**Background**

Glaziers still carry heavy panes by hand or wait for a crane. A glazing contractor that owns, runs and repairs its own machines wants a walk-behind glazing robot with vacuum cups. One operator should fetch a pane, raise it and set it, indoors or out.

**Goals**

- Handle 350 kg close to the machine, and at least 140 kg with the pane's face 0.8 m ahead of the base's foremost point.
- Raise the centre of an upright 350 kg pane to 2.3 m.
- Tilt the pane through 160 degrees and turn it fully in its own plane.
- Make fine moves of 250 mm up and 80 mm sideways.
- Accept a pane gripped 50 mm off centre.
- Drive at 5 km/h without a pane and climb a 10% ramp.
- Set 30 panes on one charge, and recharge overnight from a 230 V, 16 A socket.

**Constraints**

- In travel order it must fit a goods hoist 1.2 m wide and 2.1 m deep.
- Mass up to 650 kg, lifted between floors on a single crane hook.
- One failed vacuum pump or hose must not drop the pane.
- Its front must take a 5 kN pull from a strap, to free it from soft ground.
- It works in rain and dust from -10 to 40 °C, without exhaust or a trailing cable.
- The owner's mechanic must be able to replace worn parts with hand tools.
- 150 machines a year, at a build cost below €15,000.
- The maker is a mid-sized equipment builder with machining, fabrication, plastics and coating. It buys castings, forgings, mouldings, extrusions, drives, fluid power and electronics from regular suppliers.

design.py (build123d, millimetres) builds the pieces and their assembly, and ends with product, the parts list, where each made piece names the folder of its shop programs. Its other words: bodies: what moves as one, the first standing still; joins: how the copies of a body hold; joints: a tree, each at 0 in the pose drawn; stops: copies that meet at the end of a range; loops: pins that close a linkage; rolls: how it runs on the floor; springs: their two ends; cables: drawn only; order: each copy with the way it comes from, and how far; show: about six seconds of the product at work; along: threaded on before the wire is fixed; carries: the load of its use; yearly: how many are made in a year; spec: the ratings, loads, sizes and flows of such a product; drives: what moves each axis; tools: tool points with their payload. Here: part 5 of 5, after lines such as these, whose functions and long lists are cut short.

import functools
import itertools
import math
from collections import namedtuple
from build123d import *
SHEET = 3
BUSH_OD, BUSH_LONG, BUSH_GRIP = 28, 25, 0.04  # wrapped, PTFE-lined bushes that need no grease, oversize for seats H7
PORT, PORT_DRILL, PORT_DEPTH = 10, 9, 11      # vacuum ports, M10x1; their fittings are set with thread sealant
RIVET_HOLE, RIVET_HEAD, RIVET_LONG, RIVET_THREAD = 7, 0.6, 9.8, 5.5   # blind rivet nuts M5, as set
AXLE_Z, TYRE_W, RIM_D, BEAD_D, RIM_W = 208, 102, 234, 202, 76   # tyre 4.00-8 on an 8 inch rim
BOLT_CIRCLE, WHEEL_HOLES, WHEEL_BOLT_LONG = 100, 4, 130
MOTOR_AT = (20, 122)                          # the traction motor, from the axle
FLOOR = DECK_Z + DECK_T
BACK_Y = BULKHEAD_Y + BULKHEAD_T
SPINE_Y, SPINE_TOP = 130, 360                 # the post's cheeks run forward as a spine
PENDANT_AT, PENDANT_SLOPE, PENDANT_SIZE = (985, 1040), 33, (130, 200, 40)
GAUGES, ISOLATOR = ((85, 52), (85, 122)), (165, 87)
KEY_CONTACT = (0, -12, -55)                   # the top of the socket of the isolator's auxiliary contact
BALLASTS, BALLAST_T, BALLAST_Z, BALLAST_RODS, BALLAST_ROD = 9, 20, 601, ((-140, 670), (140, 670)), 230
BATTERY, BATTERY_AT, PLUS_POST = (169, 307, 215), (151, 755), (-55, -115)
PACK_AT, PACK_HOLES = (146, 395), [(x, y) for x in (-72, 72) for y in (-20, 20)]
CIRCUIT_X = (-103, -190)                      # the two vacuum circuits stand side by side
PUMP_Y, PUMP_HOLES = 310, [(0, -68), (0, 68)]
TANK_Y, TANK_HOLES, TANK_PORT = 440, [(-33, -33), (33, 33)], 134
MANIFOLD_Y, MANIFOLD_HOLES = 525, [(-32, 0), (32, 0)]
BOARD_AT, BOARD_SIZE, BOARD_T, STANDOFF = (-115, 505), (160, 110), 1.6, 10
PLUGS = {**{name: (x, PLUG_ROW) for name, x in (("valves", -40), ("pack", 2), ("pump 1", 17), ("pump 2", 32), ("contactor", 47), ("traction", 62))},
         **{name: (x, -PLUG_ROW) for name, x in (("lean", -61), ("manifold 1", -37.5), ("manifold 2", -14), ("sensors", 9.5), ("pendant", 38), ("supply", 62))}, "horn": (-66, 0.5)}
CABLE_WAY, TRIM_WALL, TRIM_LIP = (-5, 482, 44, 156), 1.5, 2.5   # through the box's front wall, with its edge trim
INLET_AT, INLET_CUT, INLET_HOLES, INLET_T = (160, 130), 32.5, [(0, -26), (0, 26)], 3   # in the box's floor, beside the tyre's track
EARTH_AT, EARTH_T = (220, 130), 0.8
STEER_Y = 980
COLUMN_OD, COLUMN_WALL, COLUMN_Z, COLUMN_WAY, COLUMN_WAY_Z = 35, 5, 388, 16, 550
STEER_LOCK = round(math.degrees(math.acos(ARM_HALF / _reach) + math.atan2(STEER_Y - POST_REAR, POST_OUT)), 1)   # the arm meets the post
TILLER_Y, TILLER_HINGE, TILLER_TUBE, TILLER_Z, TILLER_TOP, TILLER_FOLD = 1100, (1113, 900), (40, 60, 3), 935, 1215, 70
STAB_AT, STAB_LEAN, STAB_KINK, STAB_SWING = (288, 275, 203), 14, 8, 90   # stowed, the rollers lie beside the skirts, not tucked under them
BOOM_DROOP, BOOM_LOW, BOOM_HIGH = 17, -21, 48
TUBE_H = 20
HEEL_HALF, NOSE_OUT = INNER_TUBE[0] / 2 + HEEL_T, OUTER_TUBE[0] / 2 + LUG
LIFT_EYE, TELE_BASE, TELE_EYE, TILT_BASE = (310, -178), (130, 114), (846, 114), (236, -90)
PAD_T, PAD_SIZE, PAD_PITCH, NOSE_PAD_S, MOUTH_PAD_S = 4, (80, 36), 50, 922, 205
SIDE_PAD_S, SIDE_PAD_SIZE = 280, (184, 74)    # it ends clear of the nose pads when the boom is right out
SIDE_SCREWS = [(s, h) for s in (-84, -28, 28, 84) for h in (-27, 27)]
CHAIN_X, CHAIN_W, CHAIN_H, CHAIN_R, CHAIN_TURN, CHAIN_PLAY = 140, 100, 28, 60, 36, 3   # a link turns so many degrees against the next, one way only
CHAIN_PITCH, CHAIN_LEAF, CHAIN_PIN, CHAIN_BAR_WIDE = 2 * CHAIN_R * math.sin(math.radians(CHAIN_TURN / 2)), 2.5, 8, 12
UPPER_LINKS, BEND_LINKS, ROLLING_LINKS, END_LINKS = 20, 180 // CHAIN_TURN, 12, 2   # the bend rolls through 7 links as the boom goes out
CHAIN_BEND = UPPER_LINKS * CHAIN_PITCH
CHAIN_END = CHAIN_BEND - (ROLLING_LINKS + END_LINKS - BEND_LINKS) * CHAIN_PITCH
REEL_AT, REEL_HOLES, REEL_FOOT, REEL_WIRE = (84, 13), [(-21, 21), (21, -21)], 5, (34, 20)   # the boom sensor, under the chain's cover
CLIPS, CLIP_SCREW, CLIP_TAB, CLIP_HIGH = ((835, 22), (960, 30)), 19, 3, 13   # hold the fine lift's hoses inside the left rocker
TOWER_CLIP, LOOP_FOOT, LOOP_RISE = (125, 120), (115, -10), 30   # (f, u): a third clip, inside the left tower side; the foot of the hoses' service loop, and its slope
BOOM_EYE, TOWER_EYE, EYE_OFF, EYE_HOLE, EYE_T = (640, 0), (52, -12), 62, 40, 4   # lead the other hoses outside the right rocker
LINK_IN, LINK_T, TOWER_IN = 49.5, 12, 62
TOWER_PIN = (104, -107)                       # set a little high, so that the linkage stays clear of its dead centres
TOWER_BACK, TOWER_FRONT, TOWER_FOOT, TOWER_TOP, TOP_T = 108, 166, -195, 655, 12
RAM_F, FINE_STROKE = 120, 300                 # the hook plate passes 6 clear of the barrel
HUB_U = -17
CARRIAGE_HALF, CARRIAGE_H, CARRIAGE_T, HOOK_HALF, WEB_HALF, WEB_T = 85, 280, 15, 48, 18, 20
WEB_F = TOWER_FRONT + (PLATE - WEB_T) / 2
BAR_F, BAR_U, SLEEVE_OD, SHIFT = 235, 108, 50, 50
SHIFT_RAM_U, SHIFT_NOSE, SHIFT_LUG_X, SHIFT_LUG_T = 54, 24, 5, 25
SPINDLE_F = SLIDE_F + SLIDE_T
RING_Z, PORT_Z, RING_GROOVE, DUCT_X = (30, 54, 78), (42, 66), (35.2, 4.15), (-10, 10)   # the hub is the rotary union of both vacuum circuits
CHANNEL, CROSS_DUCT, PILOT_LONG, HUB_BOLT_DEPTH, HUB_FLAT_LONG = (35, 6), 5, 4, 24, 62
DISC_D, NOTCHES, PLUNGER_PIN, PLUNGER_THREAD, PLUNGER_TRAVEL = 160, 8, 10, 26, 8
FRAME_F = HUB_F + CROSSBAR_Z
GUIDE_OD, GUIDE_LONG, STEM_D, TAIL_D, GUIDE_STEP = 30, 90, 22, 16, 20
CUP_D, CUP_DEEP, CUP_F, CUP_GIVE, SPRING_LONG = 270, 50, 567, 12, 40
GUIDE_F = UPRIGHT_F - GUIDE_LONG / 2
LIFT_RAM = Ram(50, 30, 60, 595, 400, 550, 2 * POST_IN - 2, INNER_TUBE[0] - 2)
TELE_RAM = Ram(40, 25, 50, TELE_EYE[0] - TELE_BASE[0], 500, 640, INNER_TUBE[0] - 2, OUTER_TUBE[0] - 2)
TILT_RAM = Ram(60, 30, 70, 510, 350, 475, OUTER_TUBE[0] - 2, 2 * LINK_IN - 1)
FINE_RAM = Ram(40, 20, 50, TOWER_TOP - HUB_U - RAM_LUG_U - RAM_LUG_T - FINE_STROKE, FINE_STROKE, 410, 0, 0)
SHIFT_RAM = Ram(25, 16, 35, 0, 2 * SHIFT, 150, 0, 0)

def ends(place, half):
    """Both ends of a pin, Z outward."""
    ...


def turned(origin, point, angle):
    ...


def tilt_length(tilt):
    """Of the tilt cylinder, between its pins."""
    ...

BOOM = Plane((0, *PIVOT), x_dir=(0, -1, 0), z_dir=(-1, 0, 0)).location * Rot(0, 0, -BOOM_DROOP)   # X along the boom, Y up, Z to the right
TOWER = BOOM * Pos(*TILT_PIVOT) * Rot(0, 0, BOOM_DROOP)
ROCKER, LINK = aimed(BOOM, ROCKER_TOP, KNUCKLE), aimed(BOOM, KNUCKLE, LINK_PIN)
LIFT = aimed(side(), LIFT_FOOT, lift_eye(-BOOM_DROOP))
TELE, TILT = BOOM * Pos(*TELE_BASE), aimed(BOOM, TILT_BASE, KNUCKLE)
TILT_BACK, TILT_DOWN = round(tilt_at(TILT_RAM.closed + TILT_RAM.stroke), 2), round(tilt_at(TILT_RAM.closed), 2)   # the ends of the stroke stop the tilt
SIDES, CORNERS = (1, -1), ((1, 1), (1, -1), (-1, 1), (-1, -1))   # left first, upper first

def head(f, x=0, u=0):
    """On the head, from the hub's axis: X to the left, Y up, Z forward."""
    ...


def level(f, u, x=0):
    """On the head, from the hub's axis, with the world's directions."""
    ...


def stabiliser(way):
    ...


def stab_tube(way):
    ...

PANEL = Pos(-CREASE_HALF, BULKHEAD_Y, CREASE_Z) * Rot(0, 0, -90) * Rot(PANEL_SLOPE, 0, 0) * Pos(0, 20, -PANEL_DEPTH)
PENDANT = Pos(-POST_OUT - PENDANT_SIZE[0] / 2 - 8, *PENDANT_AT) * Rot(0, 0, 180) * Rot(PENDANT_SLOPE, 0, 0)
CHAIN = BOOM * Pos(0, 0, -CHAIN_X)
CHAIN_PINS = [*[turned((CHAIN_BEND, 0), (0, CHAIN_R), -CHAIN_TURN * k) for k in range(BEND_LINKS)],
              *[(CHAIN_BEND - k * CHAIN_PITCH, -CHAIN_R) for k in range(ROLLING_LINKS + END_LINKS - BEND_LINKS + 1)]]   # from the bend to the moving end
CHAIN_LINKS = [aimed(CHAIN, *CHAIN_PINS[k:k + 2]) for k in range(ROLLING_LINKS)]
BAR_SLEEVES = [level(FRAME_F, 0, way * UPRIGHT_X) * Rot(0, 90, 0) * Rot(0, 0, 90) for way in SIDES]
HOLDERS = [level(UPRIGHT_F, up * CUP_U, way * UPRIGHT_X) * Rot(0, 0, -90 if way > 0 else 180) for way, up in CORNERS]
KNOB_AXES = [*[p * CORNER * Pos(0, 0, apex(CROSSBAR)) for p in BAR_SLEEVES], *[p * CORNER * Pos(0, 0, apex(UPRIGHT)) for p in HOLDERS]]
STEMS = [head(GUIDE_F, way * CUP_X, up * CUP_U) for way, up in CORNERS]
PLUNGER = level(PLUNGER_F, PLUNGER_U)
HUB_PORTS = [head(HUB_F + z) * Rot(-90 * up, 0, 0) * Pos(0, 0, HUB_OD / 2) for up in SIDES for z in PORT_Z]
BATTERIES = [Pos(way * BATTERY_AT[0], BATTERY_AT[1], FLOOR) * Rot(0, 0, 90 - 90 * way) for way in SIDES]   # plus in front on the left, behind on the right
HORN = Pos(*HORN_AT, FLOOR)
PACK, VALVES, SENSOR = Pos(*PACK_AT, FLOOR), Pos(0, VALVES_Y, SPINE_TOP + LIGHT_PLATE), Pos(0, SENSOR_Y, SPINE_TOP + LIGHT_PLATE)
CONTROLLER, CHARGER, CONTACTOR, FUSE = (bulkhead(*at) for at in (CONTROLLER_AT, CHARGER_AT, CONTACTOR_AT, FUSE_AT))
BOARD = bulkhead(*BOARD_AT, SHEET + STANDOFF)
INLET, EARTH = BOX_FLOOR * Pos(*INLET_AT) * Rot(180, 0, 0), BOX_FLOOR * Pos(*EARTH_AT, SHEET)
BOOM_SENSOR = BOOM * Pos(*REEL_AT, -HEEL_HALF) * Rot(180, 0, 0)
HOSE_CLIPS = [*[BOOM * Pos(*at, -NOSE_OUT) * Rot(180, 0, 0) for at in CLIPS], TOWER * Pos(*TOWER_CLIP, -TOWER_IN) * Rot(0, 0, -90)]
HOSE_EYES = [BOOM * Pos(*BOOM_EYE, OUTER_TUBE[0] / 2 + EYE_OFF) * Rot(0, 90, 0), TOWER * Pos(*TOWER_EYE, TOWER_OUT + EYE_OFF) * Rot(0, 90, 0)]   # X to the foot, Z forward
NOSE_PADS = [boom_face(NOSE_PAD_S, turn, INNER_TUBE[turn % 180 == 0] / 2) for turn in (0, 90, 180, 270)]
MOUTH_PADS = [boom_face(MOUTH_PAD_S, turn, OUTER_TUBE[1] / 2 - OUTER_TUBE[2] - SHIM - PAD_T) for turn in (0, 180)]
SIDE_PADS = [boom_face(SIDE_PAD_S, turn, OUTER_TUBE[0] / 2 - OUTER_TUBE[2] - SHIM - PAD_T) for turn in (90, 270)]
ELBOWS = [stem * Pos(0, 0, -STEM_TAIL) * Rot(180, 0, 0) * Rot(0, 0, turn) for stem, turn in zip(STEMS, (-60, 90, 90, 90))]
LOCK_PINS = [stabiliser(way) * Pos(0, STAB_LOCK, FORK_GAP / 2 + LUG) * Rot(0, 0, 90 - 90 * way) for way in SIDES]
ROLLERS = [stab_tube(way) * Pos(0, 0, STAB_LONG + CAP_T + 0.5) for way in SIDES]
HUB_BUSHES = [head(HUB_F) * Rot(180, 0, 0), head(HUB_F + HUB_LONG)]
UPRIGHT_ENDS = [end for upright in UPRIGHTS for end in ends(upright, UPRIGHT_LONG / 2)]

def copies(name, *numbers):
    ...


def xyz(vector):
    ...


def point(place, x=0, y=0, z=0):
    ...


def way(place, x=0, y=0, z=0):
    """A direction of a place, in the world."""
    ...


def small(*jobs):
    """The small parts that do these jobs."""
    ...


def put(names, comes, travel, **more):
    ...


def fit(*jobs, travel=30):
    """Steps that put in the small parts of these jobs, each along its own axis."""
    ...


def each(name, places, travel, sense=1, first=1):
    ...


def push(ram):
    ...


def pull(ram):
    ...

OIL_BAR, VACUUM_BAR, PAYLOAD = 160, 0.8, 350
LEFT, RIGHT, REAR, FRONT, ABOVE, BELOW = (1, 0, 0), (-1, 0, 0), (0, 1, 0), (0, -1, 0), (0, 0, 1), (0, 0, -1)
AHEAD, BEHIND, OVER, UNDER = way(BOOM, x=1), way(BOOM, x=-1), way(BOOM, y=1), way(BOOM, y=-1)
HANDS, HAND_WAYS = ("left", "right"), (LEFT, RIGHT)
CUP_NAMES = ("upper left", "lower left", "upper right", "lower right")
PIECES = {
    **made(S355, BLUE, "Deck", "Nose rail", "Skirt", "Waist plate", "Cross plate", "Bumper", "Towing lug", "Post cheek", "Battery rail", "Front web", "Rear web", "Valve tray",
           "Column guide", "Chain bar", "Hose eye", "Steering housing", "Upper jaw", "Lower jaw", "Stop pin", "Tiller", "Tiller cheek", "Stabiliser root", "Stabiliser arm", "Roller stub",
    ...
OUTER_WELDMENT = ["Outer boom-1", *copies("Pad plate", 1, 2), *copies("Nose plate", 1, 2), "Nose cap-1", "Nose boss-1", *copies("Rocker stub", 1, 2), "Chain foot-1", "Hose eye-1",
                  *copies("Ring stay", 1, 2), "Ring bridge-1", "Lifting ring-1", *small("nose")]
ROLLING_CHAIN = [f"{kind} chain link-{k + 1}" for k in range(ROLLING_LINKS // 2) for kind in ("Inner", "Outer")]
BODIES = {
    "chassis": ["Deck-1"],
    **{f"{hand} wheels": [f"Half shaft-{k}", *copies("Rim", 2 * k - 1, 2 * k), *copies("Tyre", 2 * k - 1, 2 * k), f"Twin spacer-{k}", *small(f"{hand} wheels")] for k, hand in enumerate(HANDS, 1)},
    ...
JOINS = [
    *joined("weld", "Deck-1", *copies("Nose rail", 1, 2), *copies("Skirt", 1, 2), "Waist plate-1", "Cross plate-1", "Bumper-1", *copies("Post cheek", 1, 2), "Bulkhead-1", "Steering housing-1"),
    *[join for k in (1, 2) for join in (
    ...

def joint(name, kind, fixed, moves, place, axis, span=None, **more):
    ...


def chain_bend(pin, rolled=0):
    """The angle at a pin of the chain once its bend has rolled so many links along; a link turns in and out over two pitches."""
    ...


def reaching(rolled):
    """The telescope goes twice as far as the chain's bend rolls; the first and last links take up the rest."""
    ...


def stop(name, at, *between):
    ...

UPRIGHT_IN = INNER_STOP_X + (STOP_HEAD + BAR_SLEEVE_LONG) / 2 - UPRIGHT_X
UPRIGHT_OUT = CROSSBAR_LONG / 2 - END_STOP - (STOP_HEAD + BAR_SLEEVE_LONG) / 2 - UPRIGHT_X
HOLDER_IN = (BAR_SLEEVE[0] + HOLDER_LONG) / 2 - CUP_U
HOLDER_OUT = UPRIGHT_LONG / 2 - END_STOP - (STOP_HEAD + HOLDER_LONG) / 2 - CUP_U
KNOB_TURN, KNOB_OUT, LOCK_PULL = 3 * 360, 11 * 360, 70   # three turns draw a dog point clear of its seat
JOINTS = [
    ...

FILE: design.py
    *[item for k, (hand, sense) in enumerate(zip(HANDS, SIDES)) for item in (
        joint(f"{hand} lock pin", "slide", "chassis", f"{hand} lock pin", LOCK_PINS[k], way(LOCK_PINS[k], z=1), (0, LOCK_PULL), comes_out=True),
        joint(f"{hand} stabiliser", "hinge", "chassis", f"{hand} stabiliser", stabiliser(sense), way(stabiliser(sense), z=-sense), (0, STAB_SWING),
              after={f"{hand} lock pin": LOCK_PULL}, holds_by=[f"Lock pin-{k + 1}", f"Stabiliser root-{k + 1}"]),
        joint(f"{hand} roller", "hinge", f"{hand} stabiliser", f"{hand} roller", ROLLERS[k], way(ROLLERS[k], z=1)))],
    joint("lift", "hinge", "chassis", "inner boom", BOOM, RIGHT, (BOOM_LOW + BOOM_DROOP, BOOM_HIGH + BOOM_DROOP)),
    joint("lift barrel", "hinge", "chassis", "lift barrel", LIFT, RIGHT), joint("lift rod", "slide", "lift barrel", "lift rod", LIFT, way(LIFT, x=1)),
    joint("telescope", "slide", "inner boom", "outer boom", BOOM * Pos(MOUTH_PAD_S, TUBE_H), AHEAD, (0, TELE_RAM.stroke)),
    joint("telescope barrel", "hinge", "inner boom", "telescope barrel", TELE, LEFT), joint("telescope rod", "slide", "telescope barrel", "telescope rod", TELE, AHEAD),
    *[joint(f"chain {k + 1}", "hinge", f"chain {k}" if k else "inner boom", f"chain {k + 1}", place, LEFT, (-CHAIN_PLAY - chain_bend(k), CHAIN_TURN + CHAIN_PLAY - chain_bend(k)), limp=True)
      for k, place in enumerate(CHAIN_LINKS)],
    joint("tilt", "hinge", "outer boom", "tower", TOWER, LEFT, (TILT_BACK, TILT_DOWN), after={"lift": 30}),
    joint("rockers", "hinge", "outer boom", "rockers", ROCKER, LEFT),
    *[joint(f"{hand} link", "hinge", "rockers", f"{hand} link", place, LEFT) for hand, place in zip(HANDS[::-1], ends(LINK, LINK_IN + LINK_T / 2))],
    joint("tilt barrel", "hinge", "outer boom", "tilt barrel", TILT, LEFT), joint("tilt rod", "slide", "tilt barrel", "tilt rod", TILT, way(TILT, x=1)),
    joint("fine lift", "slide", "tower", "carriage", level(WEB_F + WEB_T / 2, 0), ABOVE, (0, FINE_STROKE)),
    joint("side shift", "slide", "carriage", "slide", level(BAR_F, BAR_U), LEFT, (-SHIFT, SHIFT)),
    joint("plunger", "slide", "slide", "plunger", PLUNGER, ABOVE, (0, PLUNGER_TRAVEL)),
    # Pulled and given a quarter turn, the plunger rests out, so that no hand is near it while the frame turns; turned back, its spring drops it into a notch.
    joint("rotation", "hinge", "slide", "cup frame", head(FRAME_F), FRONT, after={"plunger": PLUNGER_TRAVEL}, holds_by=["Index plunger pin-1", "Index disc-1"]),
    *[joint(f"{hand} upright", "slide", "cup frame", f"{hand} upright", BAR_SLEEVES[k], HAND_WAYS[k], (UPRIGHT_IN, UPRIGHT_OUT),
            after={f"{hand} knob": KNOB_TURN}, holds_by=[f"Knob stud-{k + 1}", f"Crossbar half-{k + 1}"]) for k, hand in enumerate(HANDS)],
    *[item for k, cup in enumerate(CUP_NAMES) for item in (
        joint(f"{cup} holder", "slide", f"{HANDS[k // 2]} upright", f"{cup} holder", HOLDERS[k], (0, 0, CORNERS[k][1]), (HOLDER_IN, HOLDER_OUT),
              after={f"{cup} knob": KNOB_TURN}, holds_by=[f"Knob stud-{k + 3}", f"Upright-{k // 2 + 1}"]),
        # A stem turns freely in its guide; only its hose keeps it within this range
        {**joint(f"{cup} cup", "turn-slide", f"{cup} holder", f"{cup} cup", STEMS[k], REAR), "range": {"slide": [0, CUP_GIVE], "turn": [-30, 30]}})],
    *[joint(f"{name} knob", "screw", f"{name} upright" if name in HANDS else f"{name} holder", f"{name} knob", axis, way(axis, z=1), (0, KNOB_OUT), pitch=1.5, comes_out=True)
      for name, axis in zip(HANDS + CUP_NAMES, KNOB_AXES)]]

LOOPS = [{"between": ["lift rod", "inner boom"], "at": point(BOOM, *LIFT_EYE), "axis": list(LEFT)}, {"between": ["tilt rod", "rockers"], "at": point(LINK), "axis": list(LEFT)},
         {"between": ["telescope rod", "outer boom"], "at": point(BOOM, *TELE_EYE), "axis": list(LEFT)},
         {"between": [f"chain {ROLLING_LINKS}", "outer boom"], "at": point(CHAIN, *CHAIN_PINS[ROLLING_LINKS]), "axis": list(LEFT)},
         *[{"between": [f"{hand} link", "tower"], "at": point(place), "axis": list(LEFT)} for hand, place in zip(HANDS[::-1], ends(TOWER * Pos(*TOWER_PIN), TOWER_IN + BUSH_LONG / 2))]]

STOPS = [
    stop("steering", STEER_LOCK, "Steering arm-1", "Post cheek-2"), stop("steering", -STEER_LOCK, "Steering arm-1", "Post cheek-1"),
    stop("tiller", 0, "Tiller cheek-1", "Steering arm-1"), stop("tiller", TILLER_FOLD, "Tiller cheek-1", "Steering arm-1"),
    *[stop("tilt", end, "Tilt cylinder rod-1", "Tilt cylinder barrel-1") for end in (TILT_BACK, TILT_DOWN)],
    *[item for k, hand in enumerate(HANDS, 1) for item in (
        stop(f"{hand} stabiliser", 0, f"Stabiliser root-{k}", f"Stop pin-{2 * k - 1}"), stop(f"{hand} stabiliser", STAB_SWING, f"Stabiliser root-{k}", f"Stop pin-{2 * k}"),
        stop(f"{hand} lock pin", 0, f"Lock pin-{k}", f"Upper jaw-{k}"),
        stop(f"{hand} upright", UPRIGHT_IN, f"Crossbar sleeve-{k}", small("inner stops")[k - 1]), stop(f"{hand} upright", UPRIGHT_OUT, f"Crossbar sleeve-{k}", small("outer stops")[k - 1]))],
    *[item for k, cup in enumerate(CUP_NAMES, 1) for item in (
        stop(f"{cup} holder", HOLDER_IN, f"Holder sleeve-{k}", f"Crossbar sleeve-{(k + 1) // 2}"), stop(f"{cup} holder", HOLDER_OUT, f"Holder sleeve-{k}", small("left stops", "right stops")[k - 1]),
        stop(f"{cup} cup.slide", 0, f"Stem tail nut, thread lock-{k}", f"Stem guide-{k}"), stop(f"{cup} cup.slide", CUP_GIVE, f"Cup stem-{k}", f"Stem guide-{k}"))]]


def drive(name, cylinder_name, rated, speed, peak=None):
    return {"joint": name, "by": [f"{cylinder_name} cylinder barrel-1", f"{cylinder_name} cylinder rod-1"], "rated": rated, "peak": peak or rated, "speed": speed, "brake": True}


# The cylinders have no brakes: their holding valves lock the oil in. All are rated at the relief pressure
# A cylinder has one force; the lift's "rated" is its torque with the boom as drawn, "peak" with the boom level, where the load asks most
# The fine lift pulls 15 kN against 4 kN of weight and up to 4.4 kN of friction in its shoes.
LIFT_LEVER, TILT_LEVER = (0.25, 0.33), (tilt_length(TILT_BACK) - tilt_length(TILT_BACK + 1)) / math.radians(1) / 1000   # metres
DRIVES = [*[{"joint": f"{hand} drive", "by": ["Transaxle-1", f"Half shaft-{k}"], "rated": 52, "peak": 140, "speed": 450, "brake": True} for k, hand in enumerate(HANDS, 1)],
          drive("lift", "Lift", round(push(LIFT_RAM) * LIFT_LEVER[0]), 4, round(push(LIFT_RAM) * LIFT_LEVER[1])), drive("telescope", "Telescope", pull(TELE_RAM), 33),
          drive("tilt", "Tilt", round(push(TILT_RAM) * TILT_LEVER), 6),
          drive("fine lift", "Fine lift", pull(FINE_RAM), 20), drive("side shift", "Shift", pull(SHIFT_RAM), 15)]

# ======================================================================== Hoses and cables
OIL, VACUUM, POWER, CORE = (9, "black rubber"), (12, "#e4eef0 plastic"), 9, 6
LANES = [CHAIN_X + x for x in (-39, -29.5, -20, -10.5, -1, 8.5, 22, 35)]   # in the chain: tilt, fine lift, side shift, vacuum
EYE_PLACES = [(-4.7, 6.6), (4.7, 6.6), (-6.1, -4), (6.1, -4)]   # in the hose eyes: side shift, vacuum


def cable(size, *stops):
    """Stops are (body, point), or (body, point, direction) where the direction is not that from the point before to the one after."""
    points = [Vector(s[1]) for s in stops]
    ways = [(b - a).normalized() for a, b in zip(points, points[1:])]
    ways = [ways[0], *[(a + b).normalized() for a, b in zip(ways, ways[1:])], ways[-1]]
    return {"d": size[0], "finish": size[1], "through": [[s[0], xyz(p), xyz(Vector(s[2]).normalized() if s[2:] else w)] for s, p, w in zip(stops, points, ways)]}


def fixed(*points):
    """On the chassis: (x, y, z) or (x, y, z, direction)."""
    return [("chassis", p[:3], *p[3:]) for p in points]


def on_boom(body, *points):
    """(s, h, x), or with a fourth number, the heading in the boom's plane."""
    return [(body, point(BOOM, s, h, -x), *[way(BOOM * Rot(0, 0, angle), x=1) for angle in more]) for s, h, x, *more in points]


def on_head(body, *points):
    """(x, u, f) from the hub's axis, or with a direction."""
    return [(body, point(head(f, x, u)), *more) for x, u, f, *more in points]


def backwards(stops):
    return [(body, at, *[[-v for v in comes] for comes in more]) for body, at, *more in reversed(stops)]


def valve_port(section, hand):
    x, y, z = point(VALVES, 16 * hand, 42 * (section - 2), 86)
    return fixed((x, y, z, ABOVE), (x + 12, y + 60, z + 88 - 11 * section + 5 * hand))


def up_the_post(k):
    """From under the hood through its slot."""
    x, y = 72 + 13 * (k % 3), 835 + 15 * (k // 3)
    return fixed((x, 720, 590 - 10 * (k // 3)), (x, y, 790), (x + 6, y + 72, 990))


def along_the_chain(k):
    x = LANES[k]
    return [*on_boom("inner boom", *[(*turned((0, 0), (0, CHAIN_R - 2), angle), x, angle) for angle in (105, 52, 0)], (CHAIN_BEND - CHAIN_PITCH / 2, CHAIN_R, x, 0)),
            *[(f"chain {n}", point(link, CHAIN_PITCH / 2, 0, CHAIN_X - x), way(link, x=1)) for n, link in enumerate(CHAIN_LINKS, 1) if n % 2 == 0],
            *on_boom("outer boom", (CHAIN_END - 26, -CHAIN_R, x, 180), (CHAIN_END - 66, -CHAIN_R - 40, x, -90), (CHAIN_END - 26, -CHAIN_R - 80, x - 6, 0))]


def to_the_fine_lift(k, hand):
    """Through the clips inside the left rocker, then free in a service loop to the clip in the tower, and up to the valve.
    The loop lies over the nose boss, between nose plate and tower side; it deepens as the tower tilts back, and pays out round the boss as it tilts down.
    It has 310 of hose or more between clips that are never over 250 apart, and bends to a radius of 40 at the least."""
    x, off = NOSE_OUT + CLIP_HIGH / 2, 4.7 * hand
    foot = TOWER * Pos(*LOOP_FOOT, -x) * Rot(0, 0, LOOP_RISE)
    return [*on_boom("outer boom", (560, -132 + off, 76), (690, -22 + off, 57), *[(s, h + off, x, 4) for s, h in CLIPS]),
            ("tower", point(foot, y=off), way(foot, x=1)), ("tower", point(HOSE_CLIPS[-1], 0, -off, CLIP_HIGH / 2), ABOVE),
            *on_head("tower", (35, TOWER_TOP - HUB_U - 395, TOWER_CLIP[0] - off, ABOVE))]


def to_the_slide(k):
    """Under the tilt cylinder behind the rockers' sweep, through both eyes, and in a loop under the tower."""
    a, b = EYE_PLACES[k - 4]
    through = [(body, point(eye, a, b, EYE_T / 2), way(eye, z=1)) for body, eye in zip(("outer boom", "tower"), HOSE_EYES)]
    return [*on_boom("outer boom", (470 + 1.3 * a, -186 + b, 70), (515 + 1.3 * a, -192 + b, -10), (555 + 1.3 * a, -95 + b, -96 + a)), through[0],
            *on_boom("outer boom", (860, -12 + b, -122 + a, 0)), through[1], *on_head("tower", (-134 + a, -70, 160 + b), (-122 + a, -215 + b, 196 + b))]


def coil(start, end, radius, turns):
    """The stops of a coiled lead, one at each quarter turn; it is wound to the left, so that a lead from above runs straight into its first turn."""
    axis = Plane(start, x_dir=(1, 0, 0), z_dir=Vector(end) - Vector(start)).location
    places = [axis * Rot(0, 0, -90 * k) * Pos(radius, 0, math.dist(start, end) * k / (4 * turns)) for k in range(round(4 * turns) + 1)]
    return [("chassis", point(place), way(place, y=-2 * math.pi * radius, z=math.dist(start, end) / turns)) for place in places]

HOSES = [
    # Pump to valve block, and back to the tank.
    *[cable(OIL, *fixed((x, PACK_AT[1], FLOOR + 150, ABOVE), (x - 20, y, 470), (x - 75, y, 480), (x_end, y, SPINE_TOP + 76, BELOW)))
      for x, y, x_end in ((PACK_AT[0] - 25, 285, 12), (PACK_AT[0] + 25, 495, 12))],
    *[cable(OIL, valve_port(4, hand)[0], *fixed((14 * hand, 500, 535), (46 * hand, 570, 620), (50 * hand, 600, 720, ABOVE)), ("lift barrel", point(LIFT, 480, 38, 15 * hand), (-hand, 0, 0))) for hand in SIDES],
    *[cable(OIL, *valve_port(3, hand), *up_the_post(8 + j), *on_boom("inner boom", (-90, -15, x, 100), (-62, 66, x, 45), (20, 98, x, 5), (150, 114, x + 14 + 8 * j, 0)),
            ("telescope barrel", point(TELE, 63 + 24 * j, 0, -45), RIGHT)) for j, (hand, x) in enumerate(zip(SIDES, (64, 74)))],
    *[cable(OIL, *valve_port(2, hand), *up_the_post(k), *along_the_chain(k), ("tilt barrel", point(TILT * Rot(135, 0, 0), 225, 7 * hand, TILT_RAM.tube / 2 + 14), way(TILT, x=1))) for k, hand in enumerate(SIDES)],
    *[cable(OIL, *valve_port(1, hand), *up_the_post(k), *along_the_chain(k), *to_the_fine_lift(k, hand)) for k, hand in enumerate(SIDES, 2)],
    *[cable(OIL, *valve_port(0, hand), *up_the_post(k), *along_the_chain(k), *to_the_slide(k),
            *on_head("slide", (-205 - 6 * hand, -10, BAR_F + 7 * hand, ABOVE), (SHIFT_LUG_X - SHIFT_RAM.front, SHIFT_RAM_U, BAR_F + 7 * hand, LEFT))) for k, hand in enumerate(SIDES, 4)],
    # Each vacuum circuit: pump, manifold, tank, gauge, and the main to the spindle.
    *[hose for k, x in enumerate(CIRCUIT_X) for hose in (
        cable((8, VACUUM[1]), *fixed((x, PUMP_Y + 33, FLOOR + 114, ABOVE), (x - 17, 420, 440), (x - 17, MANIFOLD_Y - 23, FLOOR + 74, BELOW))),
        cable((8, VACUUM[1]), *fixed((x, TANK_Y, FLOOR + TANK_PORT, ABOVE), (x + 8, 471, 416), (x + 17, MANIFOLD_Y - 23, 385, BELOW), (x + 17, MANIFOLD_Y - 23, FLOOR + 74, BELOW))),
        cable((6, VACUUM[1]), *fixed((x - 17, MANIFOLD_Y + 23, FLOOR + 74, ABOVE), (x - 10, 570, 500), (-110 - 15 * k, 830, 590)), ("chassis", point(PANEL, *GAUGES[1 - k], -40), way(PANEL, z=1))),
        cable(VACUUM, *fixed((x + 17, MANIFOLD_Y + 23, FLOOR + 74, ABOVE), (x + 30, 545, 470 + 14 * k), (0, 540, 590 + 14 * k)), *up_the_post(6 + k), *along_the_chain(6 + k), *to_the_slide(6 + k),
              *on_head("slide", *[(DUCT_X[k], u, BAR_F - (SLEEVE_OD + VACUUM[0]) / 2, ABOVE) for u in (-165, -44)], (DUCT_X[k], 0, SPINDLE_F - 30, FRONT))))],
    # From the hub to the cups; each circuit has two that stand crosswise.
    *[cable(VACUUM, ("cup frame", point(HUB_PORTS[port], z=26), way(HUB_PORTS[port], z=1)), *on_head("cup frame", *loop), (f"{cup} cup", point(elbow, 26, 0, 13), way(elbow, x=-1)))
      for cup, elbow, port, loop in zip(CUP_NAMES, ELBOWS, (0, 3, 1, 2), (
          [(12, 195, 355), (70, 208, 342), (115, 95, 300), (200, 66, 280), (285, 130, 295), (262, 262, 330)],
          [(-45, -200, 372), (-62, -360, 360), (40, -435, 345), (155, -400, 335)],
          [(-8, 190, 372), (-60, 235, 365), (-105, 160, 350), (-130, 72, 305), (-215, 55, 270), (-280, 95, 268), (-210, 145, 326)],
          [(-18, -180, 345), (-60, -370, 338), (-160, -470, 332), (-222, -385, 331)]))]]


def into_the_box(row, hand, end):
    """Round the steering column and through the box's wall to a terminal."""
    x, z = CABLE_WAY[0] + 10 * hand, 438 + 11 * row
    reach = max(end[1] + 40, 1140)
    return fixed((72 * hand, 880, max(z, 492)), (62 * hand, 975, z), (x, BACK_Y + 5, z, REAR), (x, reach - 20, z, REAR), ((x + end[0]) / 2, reach + 20, (z + end[2]) / 2), (*end, FRONT))


def wire(d, colour, *stops):
    return cable((d, f"{colour} rubber"), *stops)


def post(k, pole):
    return point(BATTERIES[k], PLUS_POST[0], pole * PLUS_POST[1], BATTERY[2] + 16)


PLUS, MINUS = 1, -1
ISOLATOR_ENDS = [("chassis", point(PANEL, ISOLATOR[0] + x, ISOLATOR[1], RIVET_HEAD - 61), way(PANEL, z=-1)) for x in (-10, 10)]
ON_FUSE, ON_CONTACTOR = (lambda x, y: point(FUSE, x, y, 30)), (lambda x, y: point(CONTACTOR, x, y, 75))
ON_CONTROLLER, ON_CHARGER = (lambda x, y: point(CONTROLLER, x, y, 52)), (lambda x, y: point(CHARGER, x, y, 70))
ON_BOARD = lambda plug, off=0: point(BOARD, PLUGS[plug][0] + off, PLUGS[plug][1], BOARD_T + 12)   # the top of its header


def in_the_box(d, colour, a, b):
    return wire(d, colour, *fixed((*a, REAR), ((a[0] + b[0]) / 2, max(a[1], b[1], 1118) + 5 * d, (a[2] + b[2]) / 2), (*b, FRONT)))


# Supply: two 12 V 95 Ah batteries in series give 24 V, through the 125 A fuse and the isolator (25 mm2).
#   Behind the contactor, which the emergency stop opens: traction controller (120 A peak, 7.9 N m at the motor) and power pack (50 A).
#   Behind the isolator: logic board (15 A fuse), so that the vacuum and its alarm stay live after an emergency stop. Charger: 12 A, onto the fuse.
#   Every lead that leaves the board has a fuse of its own, so a crushed one stops neither the other vacuum circuit nor the alarm.
# Traction motor: controller M1/M2, 25 mm2. Its spring brake: controller's brake output, 2 x 1 mm2; it sets when the contactor opens.
# Throttle, belly switch and key: controller's inputs, 8 cores down the tiller. The charger's inhibit lead goes to the controller too.
#   While the cups hold a pane, the board's creep output keeps the controller under 0.2 m/s, too slow for a sudden stop to tip it.
# Pump solenoid, proportional valve and ten section coils: the board's outputs, one 12-core cable to the valve block and 2 cores to the pack.
# Vacuum pumps (2 A each), release valves and vacuum switches: the board, one cable to each pump and each manifold.
#   The release valves get their 24 V only through the pendant's stop button and release key; the board then switches their other lead.
# Horn: the board holds it silent; it sounds on low vacuum, overload and 5 degrees of lean, and from its own back-up supply if the board dies or loses its supply.
#   Only the isolator's auxiliary contact disarms it, by 2 cores of their own: switched off it is silent, and a blown fuse or a broken core leaves it armed.
# Pendant (on 3 m of coiled lead), lift transducer and boom sensor: the board's RS-485. Lean sensor: two of its inputs.
#   The pendant's stop button lies in the contactor coil's lead.
# Overload: from the lift's pressure, the boom's length and angle and the slope, the board works out the tipping moment, with the cups at their farthest.
#   Over 350 kg, or 80% of the moment that tips, it stops driving and allows only drawing in and the reverse of the last move. Nothing bridges it.
#   With the boom level that is 350 kg drawn in, 270 kg at 150 out and 163 kg at full reach; 2 degrees downhill, 319 kg drawn in.
# Mains: 230 V from the inlet to the charger (fuse T4 A in its live core). The inlet's earth and the charger's case go to the earth stud.
# The cores of a cable, and the leads of the valve coils, are drawn as one
WIRES = [
    wire(POWER, "black", *fixed((*post(0, PLUS), ABOVE), (55, 580, 520), (-50, 580, 525), (*post(1, MINUS), BELOW))),
    wire(POWER, "red", *fixed((*post(1, PLUS), ABOVE), (-90, 915, 515)), *into_the_box(0, -1, ON_FUSE(0, -22))[1:]),
    wire(POWER, "red", ISOLATOR_ENDS[0], *fixed((-90, 890, 600)), *into_the_box(8, -1, ON_FUSE(0, 22))[1:]),
    wire(POWER, "red", ISOLATOR_ENDS[1], *fixed((-88, 872, 585)), *into_the_box(7, -1, ON_CONTACTOR(10, 15))[1:]),
    in_the_box(POWER, "red", ON_CONTACTOR(-10, 15), ON_CONTROLLER(45, -35)),
    wire(POWER, "black", *fixed((*post(0, MINUS), ABOVE), (90, 915, 515)), *into_the_box(0, 1, ON_CONTROLLER(15, -35))[1:]),
    *[wire(d, colour, *fixed((x, MOTOR_AT[0], AXLE_Z + MOTOR_AT[1] + r, ABOVE), (x + 40, 110, 440), (100 + 11 * row, 300, 500), (105 + 11 * row, 640, 515)), *into_the_box(row, 1, ON_CONTROLLER(at, high)))
      for d, colour, x, r, row, at, high in ((POWER, "red", 20, 57, 1, -15, -35), (POWER, "black", -10, 57, 2, -45, -35), (CORE, "black", -100, 46, 3, -30, 35))],
    wire(POWER, "red", *fixed((*point(PACK, -15, 125, 138), ABOVE), (125, 570, 500), (118, 700, 530)), *into_the_box(4, 1, ON_CONTACTOR(-10, -15))),
    wire(POWER, "black", *fixed((*point(PACK, 15, 125, 138), ABOVE), (165, 570, 495), (150, 800, 520), (*post(0, MINUS), BELOW))),
    wire(CORE, "black", *fixed((*point(PACK, 40, 10, 132), ABOVE), (175, 470, 480), (140, 700, 545)), *into_the_box(5, 1, ON_BOARD("pack"))),
    wire(POWER, "black", *fixed((*point(VALVES, -20, 115, 40), REAR), (-65, 560, 470), (-80, 700, 510)), *into_the_box(6, -1, ON_BOARD("valves"))),
    wire(CORE, "black", *fixed((*point(SENSOR, -10, 0, 22), ABOVE), (-60, 270, 465), (-75, 520, 500)), *into_the_box(5, -1, ON_BOARD("lean"))),
    *[item for k, x in enumerate(CIRCUIT_X) for item in (
        wire(CORE, "black", *fixed((x, PUMP_Y - 30, FLOOR + 60, ABOVE), (x - 8, 330, 440), (x - 5, 600, 500)), *into_the_box(1 + k, -1, ON_BOARD(f"pump {k + 1}"))),
        wire(CORE, "black", *fixed((x, MANIFOLD_Y, FLOOR + 105, ABOVE), (x + 12, 590, 492)), *into_the_box(3 + k, -1, ON_BOARD(f"manifold {k + 1}"))))],
    cable((12, "black plastic"), ("lift barrel", point(LIFT, 505, 38, 0), way(LIFT, x=1)), ("lift barrel", point(LIFT, 546, 72, -24), way(LIFT, y=4, z=-3)), *fixed((-48, 553, 810, BELOW), (-46, 566, 680), (10, 575, 632), (66, 700, 625)), *into_the_box(6, 1, ON_BOARD("sensors"))),
    wire(4, "black", ("inner boom", point(BOOM_SENSOR, -24, 0, 22), BEHIND), *on_boom("inner boom", (25, -22, 67, 225)), *fixed((62, 900, 1080), (60, 905, 820), (60, 905, 640)),
         *into_the_box(7, 1, ON_BOARD("sensors", 4))[1:]),
    cable((1, "steel"), ("inner boom", point(BOOM_SENSOR, *REEL_WIRE, REEL_FOOT + 3)), *on_boom("outer boom", (SIDE_PAD_S + SIDE_SCREWS[0][0] - 5, TUBE_H + SIDE_SCREWS[0][1], NOSE_OUT + 2))),
    wire(4, "black", *fixed((*point(HORN, z=45), ABOVE), (-110, 960, 400)), *into_the_box(-1, -1, ON_BOARD("horn"))[1:]),
    wire(4, "black", ("chassis", point(PANEL * Pos(*ISOLATOR, RIVET_HEAD), *KEY_CONTACT), way(PANEL, z=-1)), *fixed((-125, 885, 620), (-160, 955, 480), (*point(HORN, -12, 0, 45), BELOW))),
    wire(CORE, "black", ("chassis", point(PENDANT, -20, SHEET, PENDANT_SIZE[2] - 6), way(PENDANT, y=-1)), *fixed((-108, 1020, 1035), (-110, 985, 1010), (-108, 900, 985), (-86, 848, 905)), *coil((-100, 835, 836), (-100, 625, 800), 20, 26.75),
         *fixed((-51, 635, 772, (0, 1, -4)), (-54, 672, 702), (-62, 760, 660)),
         *into_the_box(9, -1, ON_BOARD("pendant"))),
    wire(CORE, "black", ("tiller", (0, TILLER_Y - 16, TILLER_TOP), BELOW), ("tiller", (0, TILLER_Y - 14, 930), BELOW), ("tiller", (0, TILLER_Y - 18, 872), (0, -1, -2)),
         ("steering", (0, 1045, 858), FRONT), ("steering", (0, 1005, 872), FRONT), ("steering", (0, STEER_Y, 845), BELOW), ("steering", (0, STEER_Y - 3, 580), BELOW),
         ("steering", (0, STEER_Y + 20, COLUMN_WAY_Z), REAR), *into_the_box(9, 1, ON_CONTROLLER(0, 35))[2:]),
    in_the_box(CORE, "red", ON_CONTACTOR(10, 0), ON_BOARD("supply", 3)), in_the_box(CORE, "black", ON_CONTROLLER(15, -20), ON_BOARD("supply", -3)),
    in_the_box(CORE, "black", ON_CONTACTOR(10, -15), ON_BOARD("contactor")), in_the_box(CORE, "black", ON_CONTROLLER(30, 35), ON_BOARD("traction")),
    in_the_box(CORE, "red", ON_CHARGER(50, 0), ON_FUSE(10, 22)), in_the_box(CORE, "black", ON_CHARGER(20, -20), ON_CONTROLLER(15, -28)), in_the_box(4, "black", ON_CHARGER(-40, 20), ON_CONTROLLER(-45, 20)),
    *[wire(3, colour, ("chassis", point(INLET, x, y, -32), way(INLET, z=-1)), *fixed((INLET_AT[0] + x, 1160, 372 + y), (*ON_CHARGER(-x, -5), FRONT)))
      for colour, x, y in (("brown", -7, 3), ("blue", 7, 3))],
    *[wire(3, "#9acd32", *start, ("chassis", point(EARTH, -22, 0, EARTH_T + 2.2), LEFT)) for start in (
        [("chassis", point(INLET, 0, 7, -32), way(INLET, z=-1)), ("chassis", point(INLET, 14, 7, -46), LEFT), ("chassis", point(INLET, 26, 2, -22), way(INLET, z=1))],
        [*fixed((*ON_CHARGER(-20, -30), REAR)), ("chassis", point(INLET, 22, 14, -36))])]]
CABLES = HOSES + WIRES


# Each weldment is bored and coated when its last piece is on, and hoses and cables are laid before hood and cover close
ORDER = [
    # The chassis is welded.
    {"put": ["Deck-1"]}, put("Steering housing-1", ABOVE, 20), put("Waist plate-1", BELOW, 20), put("Cross plate-1", ABOVE, 20),
    put("Nose rail-1", LEFT, 80), put("Nose rail-2", RIGHT, 80), put("Bumper-1", FRONT, 20), put(copies("Towing lug", 1, 2), FRONT, 20),
    put("Bulkhead-1", ABOVE, 20), put("Post cheek-1", ABOVE, 600), put(["Front web-1", "Rear web-1"], RIGHT, 300), put("Column guide-1", RIGHT, 300), put("Post cheek-2", ABOVE, 1000),
    put(["Valve tray-1", *copies("Battery rail", 1, 2)], ABOVE, 20), put("Chain bar-1", LEFT, 200), put(["Lashing ring-1", "Pendant tray-1"], RIGHT, 200), put("Gauge panel-1", FRONT, 50),
    *[step for k, comes in enumerate(HAND_WAYS, 1) for step in (
        put(f"Skirt-{k}", comes, 20), put(f"Upper jaw-{k}", comes, 20), put(f"Lower jaw-{k}", comes, 20), put(f"Jaw web-{k}", way(stabiliser(comes[0]), x=comes[0]), 130),
        put(copies("Stop pin", 2 * k - 1, 2 * k), way(stabiliser(comes[0]), z=-1), 70))],
    # Axle, steering and wheels.
    put(["Transaxle-1", *copies("Half shaft", 1, 2)], BELOW, 220), *fit("saddles"),
    put(["Bearing cup-1", "Bearing cone-1"], BELOW, 80), put("Stem seal-1", BELOW, 60), put(["Bearing cup-2", "Bearing cone-2"], ABOVE, 30),
    {"group": "fork", "steps": [
        {"put": ["Rear fork-1"]}, put("Steering stem-1", ABOVE, 20), put(["Rear rim-1", "Rear tyre-1"], BELOW, 160), put(["Rear rim-2", "Rear tyre-2"], BELOW, 160),
        put("Axle spacer-1", BELOW, 160), put("Rear axle-1", LEFT, 320), *fit("rear axle")]},
    put("@fork", BELOW, 220), put("Stem nut-1", ABOVE, 80), put("Column bush-1", ABOVE, 30),
    {"group": "steering arm", "steps": [{"put": ["Steering column-1"]}, put("Steering arm-1", ABOVE, 20), put(copies("Tiller lug", 1, 2), ABOVE, 20)]},
    put("@steering arm", ABOVE, 480), *fit("column", travel=70),
    put(["Lift cylinder barrel-1", "Lift cylinder rod-1"], way(LIFT, x=1), 600), put("Post pin-2", LEFT, 120), *fit("lift foot"),
    # What the covers hide.
    put("Power pack-1", ABOVE, 200), put(copies("Vacuum pump", 1, 2), ABOVE, 200), put(copies("Vacuum tank", 1, 2), ABOVE, 200), put(copies("Vacuum manifold", 1, 2), ABOVE, 200),
    put("Horn-1", ABOVE, 200), *fit("deck", "horn", travel=200), put(["Valve block-1", "Lean sensor-1"], ABOVE, 50), *fit("tray", travel=100),
    *[{"group": f"strap-{k}", "steps": [{"put": [f"Battery strap-{k}"]}, put(f"Battery pad-{k}", BELOW, 230)]} for k in (1, 2)],
    *[{"put": [f"{name}-{k}"], "path": [[0, 0, 135], [comes[0] * 220, 0, 0]]} for name in ("Battery", "@strap") for k, comes in enumerate(HAND_WAYS, 1)], *fit("straps", travel=240),
    put(copies("Vacuum gauge", 1, 2), way(PANEL, z=1), 60), *fit("gauges", "isolator nuts"), put("Isolator-1", way(PANEL, z=1), 80), *fit("isolator"),
    {"group": "rear box", "steps": [
        {"put": ["Box wall-1"]}, put("Box lid-1", ABOVE, 20), put("Box floor-1", BELOW, 20), put("Earth stud-1", way(EARTH, z=1), 20), *fit("wall nuts", "cover nuts"), put("Edge trim-1", REAR, 20), put("Lid seal-1", REAR, 140),
        put("Earth terminal-1", way(EARTH, z=1), 20), put("Earth lock nut-1", way(EARTH, z=1), 20), put("Mains inlet-1", way(INLET, z=1), 40), *fit("inlet"), put(copies("Standoff", *range(1, 7)), REAR, 20), put("Logic board-1", REAR, 20), *fit("board"),
        put(["Traction controller-1", "Charger-1", "Contactor-1", "Main fuse-1"], REAR, 220), *fit("wall")]},
    put("@rear box", REAR, 20), *fit("box"), put("Box cover-1", REAR, 220), *fit("cover"),
    put(copies("Ballast rod, thread lock", 1, 2), REAR, 30), *[put(f"Ballast plate-{k + 1}", REAR, BALLAST_ROD) for k in range(BALLASTS)], *fit("ballast", travel=40),
    {"put": ["Hood-1"], "path": [[0, 0, 80], [0, -1350, 0]]}, *fit("hood"),
    *[step for k, comes in enumerate(HAND_WAYS, 1) for step in (
        put([f"Rim-{2 * k - 1}", f"Tyre-{2 * k - 1}"], comes, 120), put(f"Twin spacer-{k}", comes, 120), put([f"Rim-{2 * k}", f"Tyre-{2 * k}"], comes, 120), *fit(f"{HANDS[k - 1]} wheels", travel=160))],
    {"group": "tiller", "steps": [{"put": ["Tiller-1"]}, put(copies("Tiller cheek", 1, 2), BELOW, 20), *fit("tiller cheeks")]},
    put("Column grommet-1", ABOVE, 20), put("@tiller", ABOVE, 100), put("Disc spring-2", LEFT, 20), put("Disc spring-1", LEFT, 20), *fit("tiller", travel=80),
    put(["Tiller head-1", "Belly button-1", *copies("Throttle", 1, 2), *copies("Grip", 1, 2)], ABOVE, 50), *fit("head", travel=70),
    *[step for k, (hand, sense) in enumerate(zip(HANDS, SIDES), 1) for step in (
        {"group": f"{hand} stabiliser", "steps": [
            {"put": [f"Stabiliser root-{k}"]}, *[put(f"{name}-{k}", way(stab_tube(sense), z=1), 40) for name in ("Stabiliser arm", "Roller stub", "Roller")], *fit(f"{hand} roller")]},
        put(f"@{hand} stabiliser", way(stabiliser(sense), y=1), 150), *fit(f"{hand} stabiliser", travel=80), put(f"Lock pin-{k}", way(stabiliser(sense), z=1), LOCK_PULL))],
    # The boom, on a bench.
    {"group": "boom", "steps": [
        {"put": ["Inner boom-1"]}, put("Heel cheek-1", RIGHT, 20), put("Heel cheek-2", LEFT, 20), put("Heel boss-1", LEFT, 100), put("Cover bar-1", LEFT, 150), put("Chain cover-1", LEFT, 150), *fit("heel"),
        *each("Pad shim", NOSE_PADS, 20), *each("Nose pad", NOSE_PADS, 20), *fit("nose pads"),
        {"group": "outer boom", "steps": [
            {"put": ["Outer boom-1"]}, put(["Pad plate-1", "Nose plate-1"], RIGHT, 20), put("Nose cap-1", AHEAD, 100), put(["Pad plate-2", "Nose plate-2"], LEFT, 20), put("Nose boss-1", LEFT, 140),
            put("Rocker stub-1", RIGHT, 20), put("Rocker stub-2", LEFT, 20), put("Chain foot-1", UNDER, 100), put("Hose eye-1", RIGHT, 20),
            put(copies("Ring stay", 1, 2), OVER, 60), put("Ring bridge-1", OVER, 20), put("Lifting ring-1", OVER, 20), *fit("nose")]},
        put("@outer boom", AHEAD, 900),
        *[put(f"{name}-{k}", way(place, z=1), 40, aside={copy: [400 * v for v in AHEAD] for copy in OUTER_WELDMENT})
          for name, places, first in (("Mouth pad", MOUTH_PADS, 1), ("Pad keeper", MOUTH_PADS, 1), ("Pad shim", MOUTH_PADS, 5), ("Side pad", SIDE_PADS, 1), ("Side shim", SIDE_PADS, 1))
          for k, place in enumerate(places, first)],
        *fit("mouth", "sides"), put("Boom sensor-1", LEFT, 50), *fit("boom sensor"), put(copies("Hose clip", 1, 2), LEFT, 20), *fit("clips"), put("Hose grommet-1", AHEAD, 20),
        {"put": ["Telescope cylinder barrel-1", "Telescope cylinder rod-1"], "path": [[300 * v for v in AHEAD], [100 * v for v in OVER]]},
        put("Heel pin-2", RIGHT, 100), put("Boom pin-1", RIGHT, 110), *fit("tele base", "tele eye"),
        {"put": ["Upper chain-1", *ROLLING_CHAIN, "Chain end-1"], "path": [[40 * v for v in UNDER], [130, 0, 0]]}, *fit("upper chain", "chain end")]},
    put("@boom", ABOVE, 200), put("Post pin-1", RIGHT, 120), put("Heel pin-1", RIGHT, 100), *fit("pivot", "lift eye"),
    {"put": ["Tilt cylinder barrel-1", "Tilt cylinder rod-1"], "path": [[170 * v for v in way(TILT, x=1)], [80 * v for v in UNDER]]}, put("Boom pin-2", RIGHT, 110), *fit("tilt base"),
    # The head, on a bench.
    {"group": "head", "steps": [
        {"put": ["Tower top-1"]}, put(copies("Tower side", 1, 2), BELOW, 20), put(copies("Tower rail", 1, 2), FRONT, 20), put("Tower boss-1", RIGHT, 20), put("Tower boss-2", LEFT, 20),
        put("Hose eye-2", RIGHT, 20), put("Hose grommet-2", REAR, 20), *fit("tower"), put("Hose clip-3", RIGHT, 20), *fit("tower clip"),
        *[step for k, hand in enumerate(HANDS[::-1], 1) for step in (
            {"group": f"{hand} link", "steps": [{"put": [f"Link-{k}"]}, put(f"Link stub-{k}", HAND_WAYS[2 - k], 20), *fit(f"{hand} link eye")]},
            {"put": [f"@{hand} link"], "path": [[-40 * HAND_WAYS[2 - k][0], 0, 0], [0, 0, -120]]}, *fit(f"{hand} link"))],
        put(["Fine lift cylinder barrel-1", "Fine lift cylinder rod-1"], BELOW, 900), *fit("tower top"),
        {"group": "carriage", "steps": [
            {"put": ["Carriage plate-1"]}, put("Carriage web-1", REAR, 20), put("Hook plate-1", REAR, 20), put("Ram lug-1", REAR, 20), put("Left cheek-1", LEFT, 20), put("Right cheek-1", RIGHT, 20),
            *[put(copies(name, k, k + 1), comes, 60) for name in ("Slide shoe", "Shoe shim") for k, comes in ((1, LEFT), (3, RIGHT))], *fit("shoes")]},
        put("@carriage", BELOW, 340), *fit("carriage"),
        {"group": "slide", "steps": [
            {"put": ["Slide plate-1"]}, put([*copies("Slide sleeve", 1, 2), "Shift lug-1"], REAR, 20), put("Plunger bracket-1", FRONT, 20), *fit("slide"),
            put("Spindle-1", FRONT, 20), *fit("spindle", "ducts"), put(copies("O-ring", 1, 2, 3), FRONT, 130), put(["Shift cylinder barrel-1", "Shift cylinder rod-1"], RIGHT, 160)]},
        {"put": ["@slide"], "path": [[-30, 0, 0], [0, -120, 0]]}, put(copies("Shift bar", 1, 2), LEFT, 200), *fit("shift bars", "shift")]},
    put("@head", FRONT, 150), put("Tilt pin-1", RIGHT, 160), *fit("tilt pin"),
    # Each rocker lies flat on the press for its bush, and only then goes on its stub.
    *[{"group": f"rocker {k}", "steps": [{"put": [f"Rocker-{k}"]}, put(bush, comes, 30)]} for k, (bush, comes) in enumerate(zip(small("rockers"), HAND_WAYS[::-1]), 1)],
    put("Knuckle pin-1", RIGHT, 180), put("@rocker 1", RIGHT, 30), put("@rocker 2", LEFT, 30), *fit("rocker top", "knuckle"),
    # The cup frame.
    {"group": "cup frame", "steps": [
        {"put": ["Hub-1"]}, put("Index disc-1", REAR, 20), put("Crossbar half-1", LEFT, 20), put("Crossbar half-2", RIGHT, 20), *each("Hub bush", HUB_BUSHES, 30), *fit("hub"), *fit("inner stops", travel=60)]},
    put("@cup frame", FRONT, 140), put("Hub washer-1", FRONT, 20), put("Hub bolt, thread lock-1", FRONT, 30), put(["Index plunger body-1", "Index plunger pin-1"], ABOVE, 50),
    *[step for k, (hand, comes) in enumerate(zip(HANDS, HAND_WAYS), 1) for step in (
        {"group": f"{hand} upright", "steps": [{"put": [f"Crossbar sleeve-{k}"]}, put(f"Upright-{k}", FRONT, 20), put(f"Knob boss-{k}", way(KNOB_AXES[k - 1], z=1), 20)]},
        put(f"@{hand} upright", comes, 380), put(f"Crossbar plug-{k}", comes, 20))],
    *[step for k, cup in enumerate(CUP_NAMES, 1) for step in (
        {"group": f"{cup} holder", "steps": [
            {"put": [f"Holder sleeve-{k}"]}, put(f"Knob boss-{k + 2}", way(KNOB_AXES[k + 1], z=1), 20), put(f"Stem guide-{k}", HAND_WAYS[k < 3], 20), put(f"Cup spring-{k}", FRONT, 90),
            put(f"Cup stem-{k}", FRONT, 120), put(f"Stem tail nut, thread lock-{k}", REAR, 30), put(f"Hose elbow-{k}", REAR, 20), put(f"Cup seal-{k}", FRONT, 30),
            put([f"Suction cup plate-{k}", f"Suction cup pad-{k}"], FRONT, 30)]},
        put(f"@{cup} holder", (0, 0, CORNERS[k - 1][1]), 560))],
    *each("Upright plug", UPRIGHT_ENDS, 20), *fit("outer stops", "left stops", "right stops", travel=60),
    *[put([f"Star knob-{k}", f"Knob stud-{k}"], way(axis, z=1), 30) for k, axis in enumerate(KNOB_AXES, 1)],
    put(["Pendant-1", "Emergency stop button-1"], way(PENDANT, z=1), 60)]

product = {
    "name": "Glazing robot, 350 kg",
    "yearly": 150,
    "pieces": PIECES, "bodies": BODIES, "joins": JOINS, "joints": JOINTS, "loops": LOOPS, "stops": STOPS, "drives": DRIVES,
    "springs": [{"copy": f"Cup spring-{k}", "from": [f"{cup} holder", point(stem, z=GUIDE_STEP)], "to": [f"{cup} cup", point(stem, z=GUIDE_STEP + SPRING_LONG)]}
                for k, (cup, stem) in enumerate(zip(CUP_NAMES, STEMS), 1)],
    "rolls": {"along": list(FRONT), "wheels": [["left drive", "Tyre-1"], ["right drive", "Tyre-3"], ["left rear wheel", "Rear tyre-1"], ["right rear wheel", "Rear tyre-2"]]},
    # The payload is that with the boom drawn in; it falls to 163 kg at full reach
    "tools": [{"on": "Hub-1", "at": point(head(CUP_F)), "payload_kg": PAYLOAD}],
    "carries": [{"on": copies("Suction cup plate", 1, 2, 3, 4), "newtons": round(PAYLOAD * 9.81)}],
    "cables": CABLES,
    "order": ORDER,
    "show": [{"move": {"roll": 500, "tiller": 35, "steering": 20}, "seconds": 1},
             {"move": {"lift": 45, "tilt": 45, "steering": 0, "plunger": PLUNGER_TRAVEL}, "seconds": 1.4},
             *[{"move": {**reaching(k / 2), "rotation": 7.5 * k}, "seconds": 0.1, "steady": True} for k in range(1, 13)],
             {"move": {"fine lift": 220, "side shift": 45, "plunger": 0}, "seconds": 1},
             {"move": {"lift": 62, "tilt": -28, "side shift": 0}, "seconds": 1.4}],
    "spec": {"grams": 495000 + 16000,
             "volts": 24, "watts": 1800, "mates": [[f"Half shaft-{k}", f"PCD {BOLT_CIRCLE}"] for k in (1, 2)],
             "flows": [{"of": "air", "bar": VACUUM_BAR, "in": point(STEMS[0], z=CUP_F - GUIDE_F - CUP_DEEP), "out": point(STEMS[0]), "bore": 6},   # through a cup's stem
                       {"of": "air", "bar": VACUUM_BAR, "in": point(HUB_PORTS[0], z=-14), "out": point(head(SPINDLE_F + PORT_DEPTH, DUCT_X[0])), "bore": CROSS_DUCT}]}}   # through the hub
